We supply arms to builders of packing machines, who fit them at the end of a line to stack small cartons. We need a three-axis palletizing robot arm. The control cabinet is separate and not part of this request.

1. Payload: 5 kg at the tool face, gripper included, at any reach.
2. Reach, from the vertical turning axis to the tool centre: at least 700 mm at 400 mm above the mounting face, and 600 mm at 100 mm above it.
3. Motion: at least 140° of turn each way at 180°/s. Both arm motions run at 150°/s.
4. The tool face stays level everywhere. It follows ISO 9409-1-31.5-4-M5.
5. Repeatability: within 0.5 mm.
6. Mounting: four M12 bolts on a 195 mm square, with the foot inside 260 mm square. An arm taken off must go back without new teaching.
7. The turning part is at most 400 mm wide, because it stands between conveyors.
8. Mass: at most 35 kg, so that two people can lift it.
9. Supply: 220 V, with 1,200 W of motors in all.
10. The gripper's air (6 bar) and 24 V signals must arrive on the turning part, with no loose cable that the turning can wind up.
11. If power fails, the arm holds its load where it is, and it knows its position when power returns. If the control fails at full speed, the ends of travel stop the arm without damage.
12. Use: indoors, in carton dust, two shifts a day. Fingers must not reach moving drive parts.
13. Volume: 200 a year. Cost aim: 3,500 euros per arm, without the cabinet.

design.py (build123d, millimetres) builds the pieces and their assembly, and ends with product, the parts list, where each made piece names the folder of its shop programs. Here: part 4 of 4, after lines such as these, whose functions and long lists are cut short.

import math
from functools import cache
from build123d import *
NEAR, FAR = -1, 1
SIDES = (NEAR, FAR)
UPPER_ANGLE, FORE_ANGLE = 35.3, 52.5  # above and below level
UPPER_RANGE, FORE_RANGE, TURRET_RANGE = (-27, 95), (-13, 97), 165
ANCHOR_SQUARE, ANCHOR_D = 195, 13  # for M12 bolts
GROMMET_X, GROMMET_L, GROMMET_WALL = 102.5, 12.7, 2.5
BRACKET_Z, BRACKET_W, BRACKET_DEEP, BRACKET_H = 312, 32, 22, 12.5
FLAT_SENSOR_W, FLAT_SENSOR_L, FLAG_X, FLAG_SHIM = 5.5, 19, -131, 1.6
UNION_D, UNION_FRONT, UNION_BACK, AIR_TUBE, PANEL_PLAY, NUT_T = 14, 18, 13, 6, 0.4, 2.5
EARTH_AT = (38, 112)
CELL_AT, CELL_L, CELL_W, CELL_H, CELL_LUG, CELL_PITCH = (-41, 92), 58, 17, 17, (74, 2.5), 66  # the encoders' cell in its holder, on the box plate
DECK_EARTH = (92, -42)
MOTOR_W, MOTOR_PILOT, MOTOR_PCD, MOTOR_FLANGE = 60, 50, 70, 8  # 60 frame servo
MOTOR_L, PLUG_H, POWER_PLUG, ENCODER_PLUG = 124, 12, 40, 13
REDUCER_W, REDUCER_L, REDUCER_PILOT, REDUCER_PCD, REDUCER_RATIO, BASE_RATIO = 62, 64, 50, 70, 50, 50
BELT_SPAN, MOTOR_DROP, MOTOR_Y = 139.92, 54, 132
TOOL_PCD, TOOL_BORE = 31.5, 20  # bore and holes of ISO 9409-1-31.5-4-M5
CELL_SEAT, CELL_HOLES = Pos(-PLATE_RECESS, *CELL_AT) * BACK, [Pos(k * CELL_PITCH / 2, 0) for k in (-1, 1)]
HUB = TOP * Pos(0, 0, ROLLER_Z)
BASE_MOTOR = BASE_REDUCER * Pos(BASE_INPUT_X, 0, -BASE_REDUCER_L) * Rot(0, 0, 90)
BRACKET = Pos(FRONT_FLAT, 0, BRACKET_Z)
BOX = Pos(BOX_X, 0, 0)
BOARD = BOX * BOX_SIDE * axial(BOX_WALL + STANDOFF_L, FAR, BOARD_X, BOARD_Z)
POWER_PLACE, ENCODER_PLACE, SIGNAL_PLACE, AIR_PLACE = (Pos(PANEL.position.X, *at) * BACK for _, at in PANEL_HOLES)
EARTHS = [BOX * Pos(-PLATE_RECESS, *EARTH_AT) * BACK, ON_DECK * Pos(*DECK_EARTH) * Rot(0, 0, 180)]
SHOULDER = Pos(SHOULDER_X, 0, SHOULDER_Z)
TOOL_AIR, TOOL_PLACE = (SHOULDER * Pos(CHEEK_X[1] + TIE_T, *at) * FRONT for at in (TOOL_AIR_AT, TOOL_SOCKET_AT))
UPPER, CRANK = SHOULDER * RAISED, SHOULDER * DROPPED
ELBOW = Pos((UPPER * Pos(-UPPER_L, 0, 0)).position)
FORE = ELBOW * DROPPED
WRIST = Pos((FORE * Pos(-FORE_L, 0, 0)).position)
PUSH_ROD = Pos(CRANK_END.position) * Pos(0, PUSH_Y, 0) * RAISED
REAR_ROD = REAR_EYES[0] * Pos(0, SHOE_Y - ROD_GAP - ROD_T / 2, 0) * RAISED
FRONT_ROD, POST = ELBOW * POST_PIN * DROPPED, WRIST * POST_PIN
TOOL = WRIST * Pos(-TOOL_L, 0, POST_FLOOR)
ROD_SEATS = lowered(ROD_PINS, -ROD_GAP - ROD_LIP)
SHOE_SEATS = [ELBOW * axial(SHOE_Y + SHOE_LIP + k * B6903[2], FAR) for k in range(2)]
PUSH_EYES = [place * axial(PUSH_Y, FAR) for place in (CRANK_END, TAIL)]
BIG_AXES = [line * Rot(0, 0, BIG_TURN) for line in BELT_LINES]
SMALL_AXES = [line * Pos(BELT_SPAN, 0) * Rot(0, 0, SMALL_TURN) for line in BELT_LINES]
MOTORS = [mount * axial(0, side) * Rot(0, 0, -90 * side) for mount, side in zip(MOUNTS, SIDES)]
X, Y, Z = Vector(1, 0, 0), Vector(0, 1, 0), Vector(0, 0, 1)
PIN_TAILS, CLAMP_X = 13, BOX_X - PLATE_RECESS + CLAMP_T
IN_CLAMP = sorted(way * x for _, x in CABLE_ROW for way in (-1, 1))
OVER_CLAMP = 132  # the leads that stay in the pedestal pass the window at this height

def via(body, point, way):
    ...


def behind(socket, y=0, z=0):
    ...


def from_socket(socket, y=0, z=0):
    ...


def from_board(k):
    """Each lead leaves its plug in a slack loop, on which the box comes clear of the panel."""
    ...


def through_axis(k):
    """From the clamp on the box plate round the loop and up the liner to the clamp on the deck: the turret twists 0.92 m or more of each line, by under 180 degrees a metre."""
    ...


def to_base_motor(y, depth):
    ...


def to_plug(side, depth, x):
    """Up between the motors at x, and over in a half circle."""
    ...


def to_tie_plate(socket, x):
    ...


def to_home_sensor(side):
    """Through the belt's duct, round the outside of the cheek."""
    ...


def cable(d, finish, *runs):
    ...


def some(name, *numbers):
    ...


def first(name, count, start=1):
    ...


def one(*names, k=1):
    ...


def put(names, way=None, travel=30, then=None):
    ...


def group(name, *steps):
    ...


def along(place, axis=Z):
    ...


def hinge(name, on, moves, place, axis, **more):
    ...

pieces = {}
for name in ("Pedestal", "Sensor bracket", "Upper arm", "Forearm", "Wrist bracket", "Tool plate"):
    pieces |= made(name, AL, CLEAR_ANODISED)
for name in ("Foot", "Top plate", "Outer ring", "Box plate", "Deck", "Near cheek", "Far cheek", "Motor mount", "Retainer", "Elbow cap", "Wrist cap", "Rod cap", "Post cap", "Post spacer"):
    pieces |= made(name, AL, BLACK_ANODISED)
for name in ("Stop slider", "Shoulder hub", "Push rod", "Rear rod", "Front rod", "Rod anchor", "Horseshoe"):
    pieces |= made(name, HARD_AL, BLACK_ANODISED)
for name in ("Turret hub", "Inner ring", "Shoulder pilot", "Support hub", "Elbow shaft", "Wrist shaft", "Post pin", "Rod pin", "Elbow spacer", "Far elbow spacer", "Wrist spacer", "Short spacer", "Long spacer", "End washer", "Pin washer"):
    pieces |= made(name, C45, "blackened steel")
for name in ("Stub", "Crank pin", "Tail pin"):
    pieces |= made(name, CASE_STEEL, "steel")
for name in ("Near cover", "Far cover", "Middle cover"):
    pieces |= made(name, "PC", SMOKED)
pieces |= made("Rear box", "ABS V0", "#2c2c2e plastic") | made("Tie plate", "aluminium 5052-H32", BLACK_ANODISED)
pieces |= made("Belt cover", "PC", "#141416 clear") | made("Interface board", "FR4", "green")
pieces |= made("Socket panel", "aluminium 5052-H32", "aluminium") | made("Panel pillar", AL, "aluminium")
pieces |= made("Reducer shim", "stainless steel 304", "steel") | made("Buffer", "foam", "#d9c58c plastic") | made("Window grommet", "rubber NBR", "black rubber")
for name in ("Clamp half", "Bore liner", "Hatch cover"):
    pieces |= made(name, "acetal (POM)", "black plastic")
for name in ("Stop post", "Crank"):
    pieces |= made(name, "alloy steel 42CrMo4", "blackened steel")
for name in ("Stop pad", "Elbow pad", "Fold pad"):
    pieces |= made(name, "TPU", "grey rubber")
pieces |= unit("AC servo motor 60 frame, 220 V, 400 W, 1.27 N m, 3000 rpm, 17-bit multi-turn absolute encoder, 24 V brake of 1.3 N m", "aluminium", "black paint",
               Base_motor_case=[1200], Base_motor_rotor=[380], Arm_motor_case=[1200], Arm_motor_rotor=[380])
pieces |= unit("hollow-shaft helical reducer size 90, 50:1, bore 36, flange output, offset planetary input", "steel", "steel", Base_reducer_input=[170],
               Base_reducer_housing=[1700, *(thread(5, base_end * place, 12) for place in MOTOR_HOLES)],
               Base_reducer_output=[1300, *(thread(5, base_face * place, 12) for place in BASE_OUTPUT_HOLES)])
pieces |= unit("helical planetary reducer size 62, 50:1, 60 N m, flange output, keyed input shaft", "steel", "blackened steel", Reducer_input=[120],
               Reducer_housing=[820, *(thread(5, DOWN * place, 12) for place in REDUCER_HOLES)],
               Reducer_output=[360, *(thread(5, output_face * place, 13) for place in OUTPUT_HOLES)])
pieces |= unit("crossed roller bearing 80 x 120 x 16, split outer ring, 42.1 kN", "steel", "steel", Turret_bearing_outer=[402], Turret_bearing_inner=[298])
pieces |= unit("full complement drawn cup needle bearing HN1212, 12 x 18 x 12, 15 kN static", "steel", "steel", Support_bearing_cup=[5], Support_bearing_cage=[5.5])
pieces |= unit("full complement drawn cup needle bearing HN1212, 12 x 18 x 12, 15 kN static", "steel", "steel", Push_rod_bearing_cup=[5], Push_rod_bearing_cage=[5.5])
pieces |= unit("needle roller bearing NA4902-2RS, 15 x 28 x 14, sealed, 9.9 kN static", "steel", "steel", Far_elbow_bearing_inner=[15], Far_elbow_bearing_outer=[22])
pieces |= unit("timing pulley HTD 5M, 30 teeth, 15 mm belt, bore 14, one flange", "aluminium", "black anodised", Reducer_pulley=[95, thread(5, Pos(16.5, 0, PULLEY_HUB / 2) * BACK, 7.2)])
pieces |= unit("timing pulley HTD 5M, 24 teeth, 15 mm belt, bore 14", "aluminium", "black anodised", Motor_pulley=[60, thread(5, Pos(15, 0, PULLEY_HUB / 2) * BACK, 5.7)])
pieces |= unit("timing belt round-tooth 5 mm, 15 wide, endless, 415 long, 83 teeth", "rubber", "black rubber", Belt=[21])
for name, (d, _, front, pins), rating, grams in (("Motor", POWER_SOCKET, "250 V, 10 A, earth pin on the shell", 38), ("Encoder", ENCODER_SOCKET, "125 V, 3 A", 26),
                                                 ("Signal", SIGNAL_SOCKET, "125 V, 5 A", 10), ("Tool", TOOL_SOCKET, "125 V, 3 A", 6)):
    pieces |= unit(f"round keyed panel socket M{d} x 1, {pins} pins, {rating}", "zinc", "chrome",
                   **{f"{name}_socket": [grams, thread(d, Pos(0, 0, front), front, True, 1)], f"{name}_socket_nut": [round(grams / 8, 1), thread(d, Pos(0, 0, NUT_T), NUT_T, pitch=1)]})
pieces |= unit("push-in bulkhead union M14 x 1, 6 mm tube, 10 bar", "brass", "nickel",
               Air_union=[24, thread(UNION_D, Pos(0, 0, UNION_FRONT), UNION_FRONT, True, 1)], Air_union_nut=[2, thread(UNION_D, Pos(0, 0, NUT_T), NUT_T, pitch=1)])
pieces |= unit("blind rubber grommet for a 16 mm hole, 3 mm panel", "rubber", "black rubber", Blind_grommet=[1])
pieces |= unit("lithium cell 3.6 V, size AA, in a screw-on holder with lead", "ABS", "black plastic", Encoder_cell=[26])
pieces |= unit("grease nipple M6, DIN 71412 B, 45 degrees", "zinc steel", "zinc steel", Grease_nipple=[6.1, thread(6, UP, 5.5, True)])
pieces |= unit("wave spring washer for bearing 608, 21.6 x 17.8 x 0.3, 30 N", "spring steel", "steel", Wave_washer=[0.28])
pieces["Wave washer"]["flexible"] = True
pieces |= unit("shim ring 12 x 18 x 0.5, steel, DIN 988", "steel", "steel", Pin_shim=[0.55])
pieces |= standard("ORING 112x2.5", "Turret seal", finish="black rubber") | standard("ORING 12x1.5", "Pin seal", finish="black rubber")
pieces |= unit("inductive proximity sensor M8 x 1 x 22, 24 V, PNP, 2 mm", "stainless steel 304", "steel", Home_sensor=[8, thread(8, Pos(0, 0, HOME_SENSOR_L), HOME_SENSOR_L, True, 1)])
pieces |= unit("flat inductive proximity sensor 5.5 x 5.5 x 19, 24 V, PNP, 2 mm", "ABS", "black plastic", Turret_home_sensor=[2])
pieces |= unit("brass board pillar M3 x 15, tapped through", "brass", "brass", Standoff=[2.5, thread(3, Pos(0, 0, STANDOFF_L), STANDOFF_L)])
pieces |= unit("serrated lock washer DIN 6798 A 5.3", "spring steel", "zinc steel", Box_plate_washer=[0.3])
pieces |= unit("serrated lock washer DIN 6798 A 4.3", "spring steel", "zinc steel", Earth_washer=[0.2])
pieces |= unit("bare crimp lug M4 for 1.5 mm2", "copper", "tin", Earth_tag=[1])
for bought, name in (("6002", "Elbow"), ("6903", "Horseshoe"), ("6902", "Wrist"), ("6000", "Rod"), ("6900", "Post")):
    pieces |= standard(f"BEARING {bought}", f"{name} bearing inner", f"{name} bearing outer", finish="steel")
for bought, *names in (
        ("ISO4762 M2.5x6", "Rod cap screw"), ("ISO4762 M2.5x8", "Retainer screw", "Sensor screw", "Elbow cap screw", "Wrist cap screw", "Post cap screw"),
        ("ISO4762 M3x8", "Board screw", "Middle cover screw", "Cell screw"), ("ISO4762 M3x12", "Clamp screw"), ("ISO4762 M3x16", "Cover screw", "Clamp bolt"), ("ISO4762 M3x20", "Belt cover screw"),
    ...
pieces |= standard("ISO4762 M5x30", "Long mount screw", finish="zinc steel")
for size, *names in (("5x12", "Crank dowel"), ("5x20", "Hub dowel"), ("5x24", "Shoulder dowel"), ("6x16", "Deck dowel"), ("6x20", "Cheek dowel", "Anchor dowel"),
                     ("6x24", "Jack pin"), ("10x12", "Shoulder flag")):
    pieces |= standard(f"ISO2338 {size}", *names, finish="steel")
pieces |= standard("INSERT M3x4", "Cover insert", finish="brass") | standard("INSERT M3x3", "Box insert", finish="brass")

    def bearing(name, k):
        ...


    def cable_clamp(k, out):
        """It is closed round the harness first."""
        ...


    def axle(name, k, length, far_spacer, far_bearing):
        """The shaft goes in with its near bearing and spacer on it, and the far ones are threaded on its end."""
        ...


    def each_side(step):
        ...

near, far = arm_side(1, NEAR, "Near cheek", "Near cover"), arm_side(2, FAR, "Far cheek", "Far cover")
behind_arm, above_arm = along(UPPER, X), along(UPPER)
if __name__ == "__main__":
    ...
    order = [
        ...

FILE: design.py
        group("crank", put(one("Crank")), put(one("Stub"), Y, 40), put(one("Crank dowel"), Y), put(one("Crank pin"), -Y)),
        group("upper arm", put(one("Upper arm")), put(one("Elbow pad"), along(UPPER)), put(one("Fold pad"), -along(UPPER))),
        group("shoulder hub", put(one("Shoulder hub")), put(one("Shoulder pilot", "Shoulder dowel", "Shoulder flag"), -Y)),
        group("far side", *far[0], put(["@crank"], -Y), put(first("Crank screw", 7), -Y, 50)),
        group("turret", *near[0], put(["@shoulder hub"], Y), put(["@upper arm"], Y),
              put(first("Shoulder screw", 7), Y, 32, behind_arm * 60), put(["@support"], -Y, 8, behind_arm * 60), put(first("Support screw", 5), Y), put(["@far side"], Y, 40),
              put(one("Deck"), -Z), put(first("Cheek screw", 4) + one("Flag shim"), -Z), put(some("Flag shim", 2), -Z), put(one("Turret flag"), -Z),
              put(first("Sole screw", 4) + first("Jack pin", 2) + one("Grease nipple"), Z)),
        put(["@turret"], Z), put(first("Deck screw", 8), Z), put(one("Stop post"), Z, 45), put(first("Stop post screw", 2), Z),
        group("tie", put(one("Tie plate")), put(one("Tool socket") + some("Air union", 2), X), put(one("Tool socket nut") + some("Air union nut", 2), -X)),
        put(["@tie"], X), put(first("Tie plate screw", 4), X),
        *cable_clamp(3, Z), *(put(one(name, k=2), Z) for name in ("Earth washer", "Earth tag", "Earth screw")),
        group("anchor", put(one("Rod anchor")), put(one("Rod pin"), -Y)),
        put(one("Anchor dowel"), Z), put(["@anchor"], Z), put(first("Anchor screw", 2), Z),

        group("push rod", put(one("Push rod")), *(put(one("Push rod bearing cup", "Push rod bearing cage", k=k), Y) for k in (1, 2))),
        put(one("Pin seal"), -Y, 20), put(["@push rod"], -Y, 20, above_arm * 60), put(some("Pin seal", 2), -Y, 10), put(one("Pin shim"), -Y, 10), put(one("Clip"), -along(CRANK, X), 14, -20 * Y),
        group("horseshoe", put(one("Horseshoe")), put(some("Rod pin", 2), -Y), put(some("Rod pin", 3), Y), put(bearing("Horseshoe", 1), Y), put(bearing("Horseshoe", 2), Y),
              put(one("Retainer"), Y), put(first("Retainer screw", 4), Y), put(one("Long spacer"), Y), put(one("Short spacer"), -Y)),
        group("forearm", put(one("Forearm")), put(["@horseshoe"], along(FORE, X), 130)),
        put(["@forearm"], -behind_arm, 100), *axle("Elbow", 1, 110, one("Far elbow spacer"), bearing("Far elbow", 1)),

        put(some("Pin seal", 3), along(FORE, X)), put(one("Tail pin"), -Y, 90), put(first("Tail screw", 2), along(FORE, X), 15),
        put(some("Pin seal", 4), Y), put(some("Pin shim", 2), Y), put(some("Clip", 2), -along(FORE, X), 14, 20 * Y),
        group("rear rod", put(one("Rear rod")), put(bearing("Rod", 1), -Y), put(bearing("Rod", 2), -Y)),
        put(["@rear rod"], -Y), put(first("Pin washer", 2), -Y), put(first("Pin screw", 2), -Y), put(first("Rod cap", 2), -Y), put(first("Rod cap screw", 8), -Y),
        group("front rod", put(one("Front rod")), put(bearing("Rod", 3), Y), *each_side(lambda k, out: put(one("Post spacer", k=k), out))),
        put(["@front rod"], Y), put(some("Pin washer", 3), Y), put(some("Pin screw", 3), Y), put(some("Rod cap", 3), Y), put(first("Rod cap screw", 4, 9), Y),
        group("wrist", put(one("Wrist bracket")), put(one("Tool plate"), -X), put(first("Tool plate screw", 2), -Z)),
        put(["@wrist"], -X, 70), *axle("Wrist", 2, 70, some("Wrist spacer", 2), bearing("Wrist", 2)),
        *each_side(lambda k, out: put(bearing("Post", k), out)), put(one("Post pin"), -Y, 50), put(some("Pin washer", 4), Y), put(some("Pin screw", 4), Y), *each_side(lambda k, out: put(one("Wave washer", k=k), out)),
        *each_side(lambda k, out: put(one("Elbow cap", "Wrist cap", "Post cap", k=k), out)),
        *each_side(lambda k, out: put([name for pivot in ("Elbow", "Wrist", "Post") for name in first(f"{pivot} cap screw", 4, 4 * k - 3)], out)),
        *near[1], *far[1],

        group("box plate", put(one("Box plate")), put(first("Panel pillar", 4), X), put(first("Pillar screw", 4), -X)),
        put(["@box plate"], X), put(first("Box plate washer", 4) + one("Earth washer"), X), put(first("Box plate screw", 4) + one("Earth tag"), X), put(one("Earth screw"), X), *cable_clamp(1, X),
        put(one("Encoder cell"), X), put(first("Cell screw", 2), X),
        group("panel", put(one("Socket panel")), put(one("Motor socket", "Encoder socket", "Signal socket", "Air union"), -X), put(one("Motor socket nut", "Encoder socket nut", "Signal socket nut", "Air union nut"), X)),
        put(["@panel"], X), put(first("Panel screw", 4), X),  # the sockets are wired now, and the board's four leads are plugged in as the box goes on
        group("board", put(one("Interface board")), put(first("Standoff", 2), -along(BOARD)), put(first("Board screw", 2), along(BOARD))),
        group("box", put(one("Rear box")), *each_side(lambda k, out: put(first("Box insert", 3, 3 * k - 2), out, 15)), put(one("Blind grommet"), Z, 10),
              put(["@board"], along(BOARD), 20, -100 * X), put(first("Standoff screw", 2), -along(BOARD))),
        put(["@box"], X, 160), *each_side(lambda k, out: put(first("Box screw", 3, 3 * k - 2), out)),
        *near[2], *far[2], put(one("Middle cover"), Z, 170), put(first("Middle cover screw", 2), Z, 180),
    ]

    product = {
        "name": "Three-axis palletizing arm, 5 kg",
        "yearly": 200,
        "pieces": pieces,
        "bodies": {
            "base": one("Foot"),
            "turret": one("Turret hub", "Bore liner", "Turret bearing inner", "Inner ring", "Base reducer output", "Hub dowel", "Deck", "Deck dowel", "Turret flag", "Near cheek", "Far cheek", "Tie plate", "Rod anchor",
                          "Anchor dowel", "Near cover", "Far cover", "Middle cover", "Rod pin", "Rod bearing inner", "Pin washer", "Pin screw", "Stop post", "Grease nipple", "Tool socket", "Tool socket nut")
            + one("Earth washer", "Earth tag", "Earth screw", "Air union", "Air union nut", k=2) + [copy for name in ("Clamp half", "Clamp bolt", "Clamp screw") for copy in some(name, 3, 4)]
            + [copy for name, count in (
                ("Inner ring screw", 8), ("Hub screw", 11), ("Deck screw", 8), ("Stop post screw", 2), ("Cheek screw", 4), ("Sole screw", 4), ("Cheek dowel", 4), ("Tie plate screw", 4), ("Anchor screw", 2), ("Flag shim", 2), ("Stop pad", 4), ("Home sensor", 2),
                ("Sensor nut", 2), ("Reducer housing", 2), ("Reducer screw", 8), ("Motor mount", 2), ("Mount washer", 8), ("Mount screw", 4), ("Long mount screw", 4), ("Jack pin", 2), ("Jack screw", 2), ("Arm motor case", 2), ("Motor screw", 8), ("Belt", 2),
                ("Cover insert", 10), ("Cover screw", 6), ("Belt cover", 2), ("Belt cover screw", 4), ("Middle cover screw", 2)) for copy in first(name, count)],
            "upper arm": one("Upper arm", "Reducer output", "Shoulder hub", "Shoulder flag", "Shoulder pilot", "Shoulder dowel", "Support hub", "Support bearing cup", "Elbow pad", "Fold pad", "Elbow bearing outer", "Far elbow bearing outer")
            + first("Shoulder screw", 7) + first("Support screw", 5) + first("Elbow cap", 2) + first("Elbow cap screw", 8),
            "crank": one("Crank", "Stub", "Crank dowel", "Crank pin", "Support bearing cage", "Push rod bearing cage", "Pin shim", "Clip") + some("Reducer output", 2) + first("Pin seal", 2) + first("Crank screw", 7),
            "push rod": one("Push rod") + first("Push rod bearing cup", 2),
            "forearm": one("Forearm", "Tail pin", "Elbow shaft", "Short spacer", "Long spacer", "Elbow spacer", "Far elbow spacer", "Elbow bearing inner", "Far elbow bearing inner", "End washer", "Shaft screw")
            + one("Push rod bearing cage", "Pin shim", "Clip", k=2) + some("Pin seal", 3, 4) + first("Wrist cap screw", 8) + first("Tail screw", 2)
            + [copy for name in ("Horseshoe bearing inner", "Wrist bearing outer", "Wrist cap") for copy in first(name, 2)],
            "horseshoe": one("Horseshoe", "Retainer") + first("Retainer screw", 4) + first("Horseshoe bearing outer", 2)
            + [copy for name in ("Rod pin", "Rod bearing inner", "Pin washer", "Pin screw") for copy in some(name, 2, 3)],
            "rear rod": one("Rear rod") + first("Rod bearing outer", 2) + first("Rod cap", 2) + first("Rod cap screw", 8),
            "front rod": one("Front rod", "Post pin") + one("Rod bearing outer", "Rod cap", k=3) + one("Pin washer", "Pin screw", k=4) + first("Rod cap screw", 4, 9) + first("Post bearing inner", 2) + first("Post spacer", 2),
            "wrist": one("Wrist bracket", "Wrist shaft", "Tool plate") + one("End washer", "Shaft screw", k=2) + first("Post cap screw", 8)
            + [copy for name in ("Wrist bearing inner", "Wrist spacer", "Post bearing outer", "Wave washer", "Post cap", "Tool plate screw") for copy in first(name, 2)],
            "turret rotor": one("Base motor rotor", "Base reducer input"),
            **{f"{name} input": one("Reducer input", "Reducer pulley", "Pulley screw", k=k) for k, name in enumerate(("shoulder", "crank"), 1)},
            **{f"{name} rotor": one("Arm motor rotor", "Motor pulley", k=k) + one("Pulley screw", k=k + 2) for k, name in enumerate(("shoulder", "crank"), 1)},
        },
        "joins": [["Window grommet-1", "Pedestal-1", "glue"], ["Blind grommet-1", "Rear box-1", "snap"], *([copy, "Top plate-1", "rests"] for copy in first("Buffer", 2) + one("Stop slider"))]
        + [[pad, seat, "glue"] for seat, pads in (("Near cheek-1", some("Stop pad", 1, 2)), ("Far cheek-1", some("Stop pad", 3, 4)), ("Upper arm-1", one("Elbow pad", "Fold pad"))) for pad in pads]
        + [[a, b, "press"] for seat, fitted in (
            ("Turret hub-1", one("Hub dowel", "Deck dowel", "Bore liner")), ("Deck-1", first("Jack pin", 2)),
            ("Near cheek-1", some("Cheek dowel", 1, 2) + one("Anchor dowel")), ("Far cheek-1", some("Cheek dowel", 3, 4)),
            ("Rod anchor-1", one("Rod pin")), ("Horseshoe-1", some("Rod pin", 2, 3)),
            ("Shoulder hub-1", one("Shoulder pilot", "Shoulder dowel", "Shoulder flag")), ("Support hub-1", one("Support bearing cup")),
            ("Crank-1", one("Stub", "Crank pin", "Crank dowel")), ("Push rod-1", first("Push rod bearing cup", 2)),
            ("Rear box-1", first("Box insert", 6)), ("Near cover-1", some("Cover insert", 1, 2, 3, 7, 8)), ("Far cover-1", some("Cover insert", 4, 5, 6, 9, 10))) for a, b in zip(fitted, [seat] * len(fitted))],
        # The controller links the limits of shoulder and crank: the arms stay within ELBOW_RANGE and the wrist above the floor. A degree further, the tail pin meets the elbow pad, or the forearm the fold pad.
        "joints": [
            hinge("turret", "base", "turret", HUB, Z, range=[-TURRET_RANGE, TURRET_RANGE]),
            hinge("shoulder", "turret", "upper arm", SHOULDER, Y, range=[end - UPPER_ANGLE for end in UPPER_RANGE], after={"crank": 0}),
            hinge("crank", "turret", "crank", SHOULDER, -Y, range=[end - FORE_ANGLE for end in FORE_RANGE], after={"shoulder": 10}),
            hinge("elbow", "upper arm", "forearm", ELBOW, Y),
            hinge("wrist", "forearm", "wrist", WRIST, Y),
            hinge("push rod", "crank", "push rod", PUSH_ROD, Y),
            hinge("horseshoe", "forearm", "horseshoe", SHOE_SEATS[1], Y),
            hinge("rear rod", "turret", "rear rod", REAR_ROD, Y),
            hinge("front rod", "horseshoe", "front rod", FRONT_ROD, Y),
            hinge("turret rotor", "base", "turret rotor", BASE_MOTOR, Z),
            *(hinge(f"{name} {part}", "turret", f"{name} {part}", axes[k] * Pos(0, 0, MOTOR_Y), -side * Y)
              for k, (name, side) in enumerate(zip(("shoulder", "crank"), SIDES)) for part, axes in (("input", BIG_AXES), ("rotor", SMALL_AXES))),
        ],
        "loops": [{"between": list(bodies), "at": list(place.position), "axis": list(Y)}
                  for *bodies, place in (("push rod", "forearm", PUSH_EYES[1]), ("rear rod", "horseshoe", ROD_SEATS[1]), ("front rod", "wrist", POST))],
        "couples": [
            {"follows": "turret rotor", "drive": "turret", "ratio": BASE_RATIO, "between": one("Base reducer input", "Base reducer output"), "unit": True},
            *({"follows": f"{name} input", "drive": name, "ratio": REDUCER_RATIO, "between": one("Reducer input", "Reducer output", k=k), "unit": True} for k, name in enumerate(("shoulder", "crank"), 1)),
            *({"follows": f"{name} rotor", "drive": f"{name} input", "between": one("Motor pulley", "Reducer pulley", k=k), "belt": f"Belt-{k}"} for k, name in enumerate(("shoulder", "crank"), 1)),
        ],
        # A motor gives 1.27 N m rated and 3.8 at peak; a reducer loses 6% and a belt 4%. Shoulder and crank, at 62.5:1, are held to the 60 and 108 N m of their reducers.
        # Weight and payload ask 24 N m of the shoulder and 20 of the crank; their brakes hold 81. The turret's brake holds 65, and stops 22 J, the full load at full speed, in 20 degrees.
        # At full stretch the push rod carries 0.9 kN at rest, 2.7 rated and 4.9 at peak; its bearings have a static rating of 15 kN, and it buckles at 9. The far elbow bearing then carries 4.4 kN of its 9.9.
        "drives": [
            {"joint": "turret", "by": one("Base motor case", "Base motor rotor"), "rated": 59, "peak": 178, "speed": 180, "brake": True},
            *({"joint": name, "by": one("Arm motor case", "Arm motor rotor", k=k), "rated": 60, "peak": 108, "speed": 150, "brake": True} for k, name in enumerate(("shoulder", "crank"), 1)),
        ],
        "tools": [{"on": "Tool plate-1", "at": list(TOOL.position), "payload_kg": 5}],
        # The control box, a cabinet of its own, holds a breaker, three 400 W amplifiers on 220 V, which trip on overload, the brake relays and the stop circuit; its stop button cuts the amplifiers and drops all three brakes.
        # Motor rails: the amplifiers to the motor socket, 16 pins; for each of J1, J2 and J3, U, V, W and earth in 0.5 mm2, 2.8 A rated, 8.4 A for moments, and two cores with 24 V, 0.3 A from a relay to its brake.
        # Encoder rails: to the encoder socket, 19 pins; for each axis 5 V, 0.15 A, one data pair and a screen. The cell on the box plate joins the three encoders' cables behind this socket; on its 3.6 V they keep count of their turns while the power is off or the arm is unplugged.
        # So the pose is known at power-up, and there is no homing run. The home sensors serve to set the zeros, with the arm jogged to the pose at which all joints are 0.
        # Sensor rail: 24 V, 0.1 A to the signal socket, 8 pins, and the fuse of the interface board, which feeds the three home sensors and returns their signals to three inputs.
        # Tool: 24 V, two fused outputs of 0.5 A and one input, from the signal socket to the tool socket; air to 6 bar from union to union in a 6 x 4 tube. The tool's own hose and lead go on through clips under the arms.
        # Earth: each motor through its cable; the motor socket to a screw of its own on the box plate, and the near motor's plug to one on the deck.
        # All that passes through J1 is robot cable for 180 degrees a metre; it lies in a loop in the pedestal, and in the liner of the bore.
        "cables": [
            cable(8, "orange rubber", from_socket(POWER_PLACE, 7.5), [via("base", (190, 24, 120), (-1, 0, 0.5))], to_base_motor(0, POWER_PLUG)),
            cable(8, "orange rubber", from_socket(POWER_PLACE, 0, IN_CLAMP[3]), through_axis(3), to_plug(NEAR, POWER_PLUG, -5)),
            cable(8, "orange rubber", from_socket(POWER_PLACE, 0, IN_CLAMP[4]), through_axis(4), to_plug(FAR, POWER_PLUG, 5)),
            cable(6, "blue rubber", from_socket(ENCODER_PLACE, 5.5), [via("base", (185, 34, 90), (-0.7, 0, 1))], to_base_motor(8, MOTOR_L - ENCODER_PLUG)),
            cable(6, "blue rubber", from_socket(ENCODER_PLACE, 0, -3.5), through_axis(1), to_plug(NEAR, MOTOR_L - ENCODER_PLUG, -33)),
            cable(6, "blue rubber", from_socket(ENCODER_PLACE, 0, 3.5), through_axis(2), to_plug(FAR, MOTOR_L - ENCODER_PLUG, -26)),
            cable(2.5, "black rubber", [via("base", (BOX * CELL_SEAT * Pos(CELL_L / 2, 5, 11)).position, -Z), via("base", (152, -20, 42), (1, 0.6, -0.2)), via("base", (200, -6, 35), X), via("base", behind(ENCODER_PLACE, -5.5), X)]),
            cable(AIR_TUBE, "white rubber", from_socket(AIR_PLACE), through_axis(5), to_tie_plate(TOOL_AIR, 25)),
            cable(6, "grey rubber", from_socket(SIGNAL_PLACE, 2.5), through_axis(6), to_tie_plate(TOOL_PLACE, 35)),
            cable(4, "grey rubber", from_board(0), [via("base", behind(SIGNAL_PLACE, -3), X)]),
            cable(2.5, "black rubber", from_board(1), [
                via("base", (CLAMP_X, -9, OVER_CLAMP), -X), via("base", (GROMMET_X, -9, OVER_CLAMP), -X), via("base", (50, -45, 140), (-1, -0.7, 0.2)), via("base", (-50, -70, 195), (-1, 0.4, 0.7)), via("base", (-104.4, 0, 265), Z),
                via("base", (-104.4, 0, 311), Z), via("base", (BRACKET * Pos(-1.5, 0, BRACKET_H - FLAT_SENSOR_W / 2)).position, -X)]),
            cable(3, "black rubber", from_board(2), through_axis(7), to_home_sensor(FAR)),
            cable(3, "black rubber", from_board(3), through_axis(0), to_home_sensor(NEAR)),
            cable(3, "green-yellow rubber", from_socket(POWER_PLACE, 8, 8), [via("base", (215, 32, 104), (-1, 0.8, 0)), via("base", (180, 44, 92), (-1, 0, -0.5)), via("base", (140, EARTH_AT[0], 80), -X), via("base", (EARTHS[0] * Pos(15.5, 0, 3)).position, Z)]),
            cable(3, "green-yellow rubber", [via("turret", (MOTORS[0] * Pos(MOTOR_W / 2 + PLUG_H, 0, -POWER_PLUG)).position, Z), via("turret", (25, -72, 462), (1, 1, 0)),
                                             via("turret", (50, DECK_EARTH[1], 420), -Z), via("turret", (50, DECK_EARTH[1], 378), -Z), via("turret", (EARTHS[1] * Pos(15.5, 0, 3)).position, X)]),
        ],
        "order": order,
        "show": [
            {"move": {"turret": -60, "shoulder": 15, "crank": -20}, "seconds": 1.2},
            {"move": {"turret": -60, "shoulder": -40, "crank": 15}, "seconds": 1},
            {"move": {"turret": -60, "shoulder": 30, "crank": -35}, "seconds": 1},
            {"move": {"turret": 110, "shoulder": 30, "crank": -35}, "seconds": 1.4},
            {"move": {"turret": 110, "shoulder": -20, "crank": -10}, "seconds": 0.8},
            {"move": {"turret": 0, "shoulder": 0, "crank": 0}, "seconds": 1.2},
        ],
        "stands": False,
        "mounted": one("Foot"),
        "spec": {
            "grams": 28000,
            "volts": 220,
            "watts": 1200,
            "flows": [{"of": "air", "bar": 6, "in": list((place * Pos(0, 0, UNION_FRONT - 1)).position), "out": list((place * Pos(0, 0, 1 - UNION_BACK)).position), "bore": 4} for place in (AIR_PLACE, TOOL_AIR)],
            "mates": [["Tool plate-1", f"PCD {TOOL_PCD}"], ["Foot-1", f"holes {ANCHOR_SQUARE}"]],
            "loads": [{"on": "Tool plate-1", "newtons": 49, "way": [0, 0, -1], "at": list(TOOL.position)}],
        },
    }
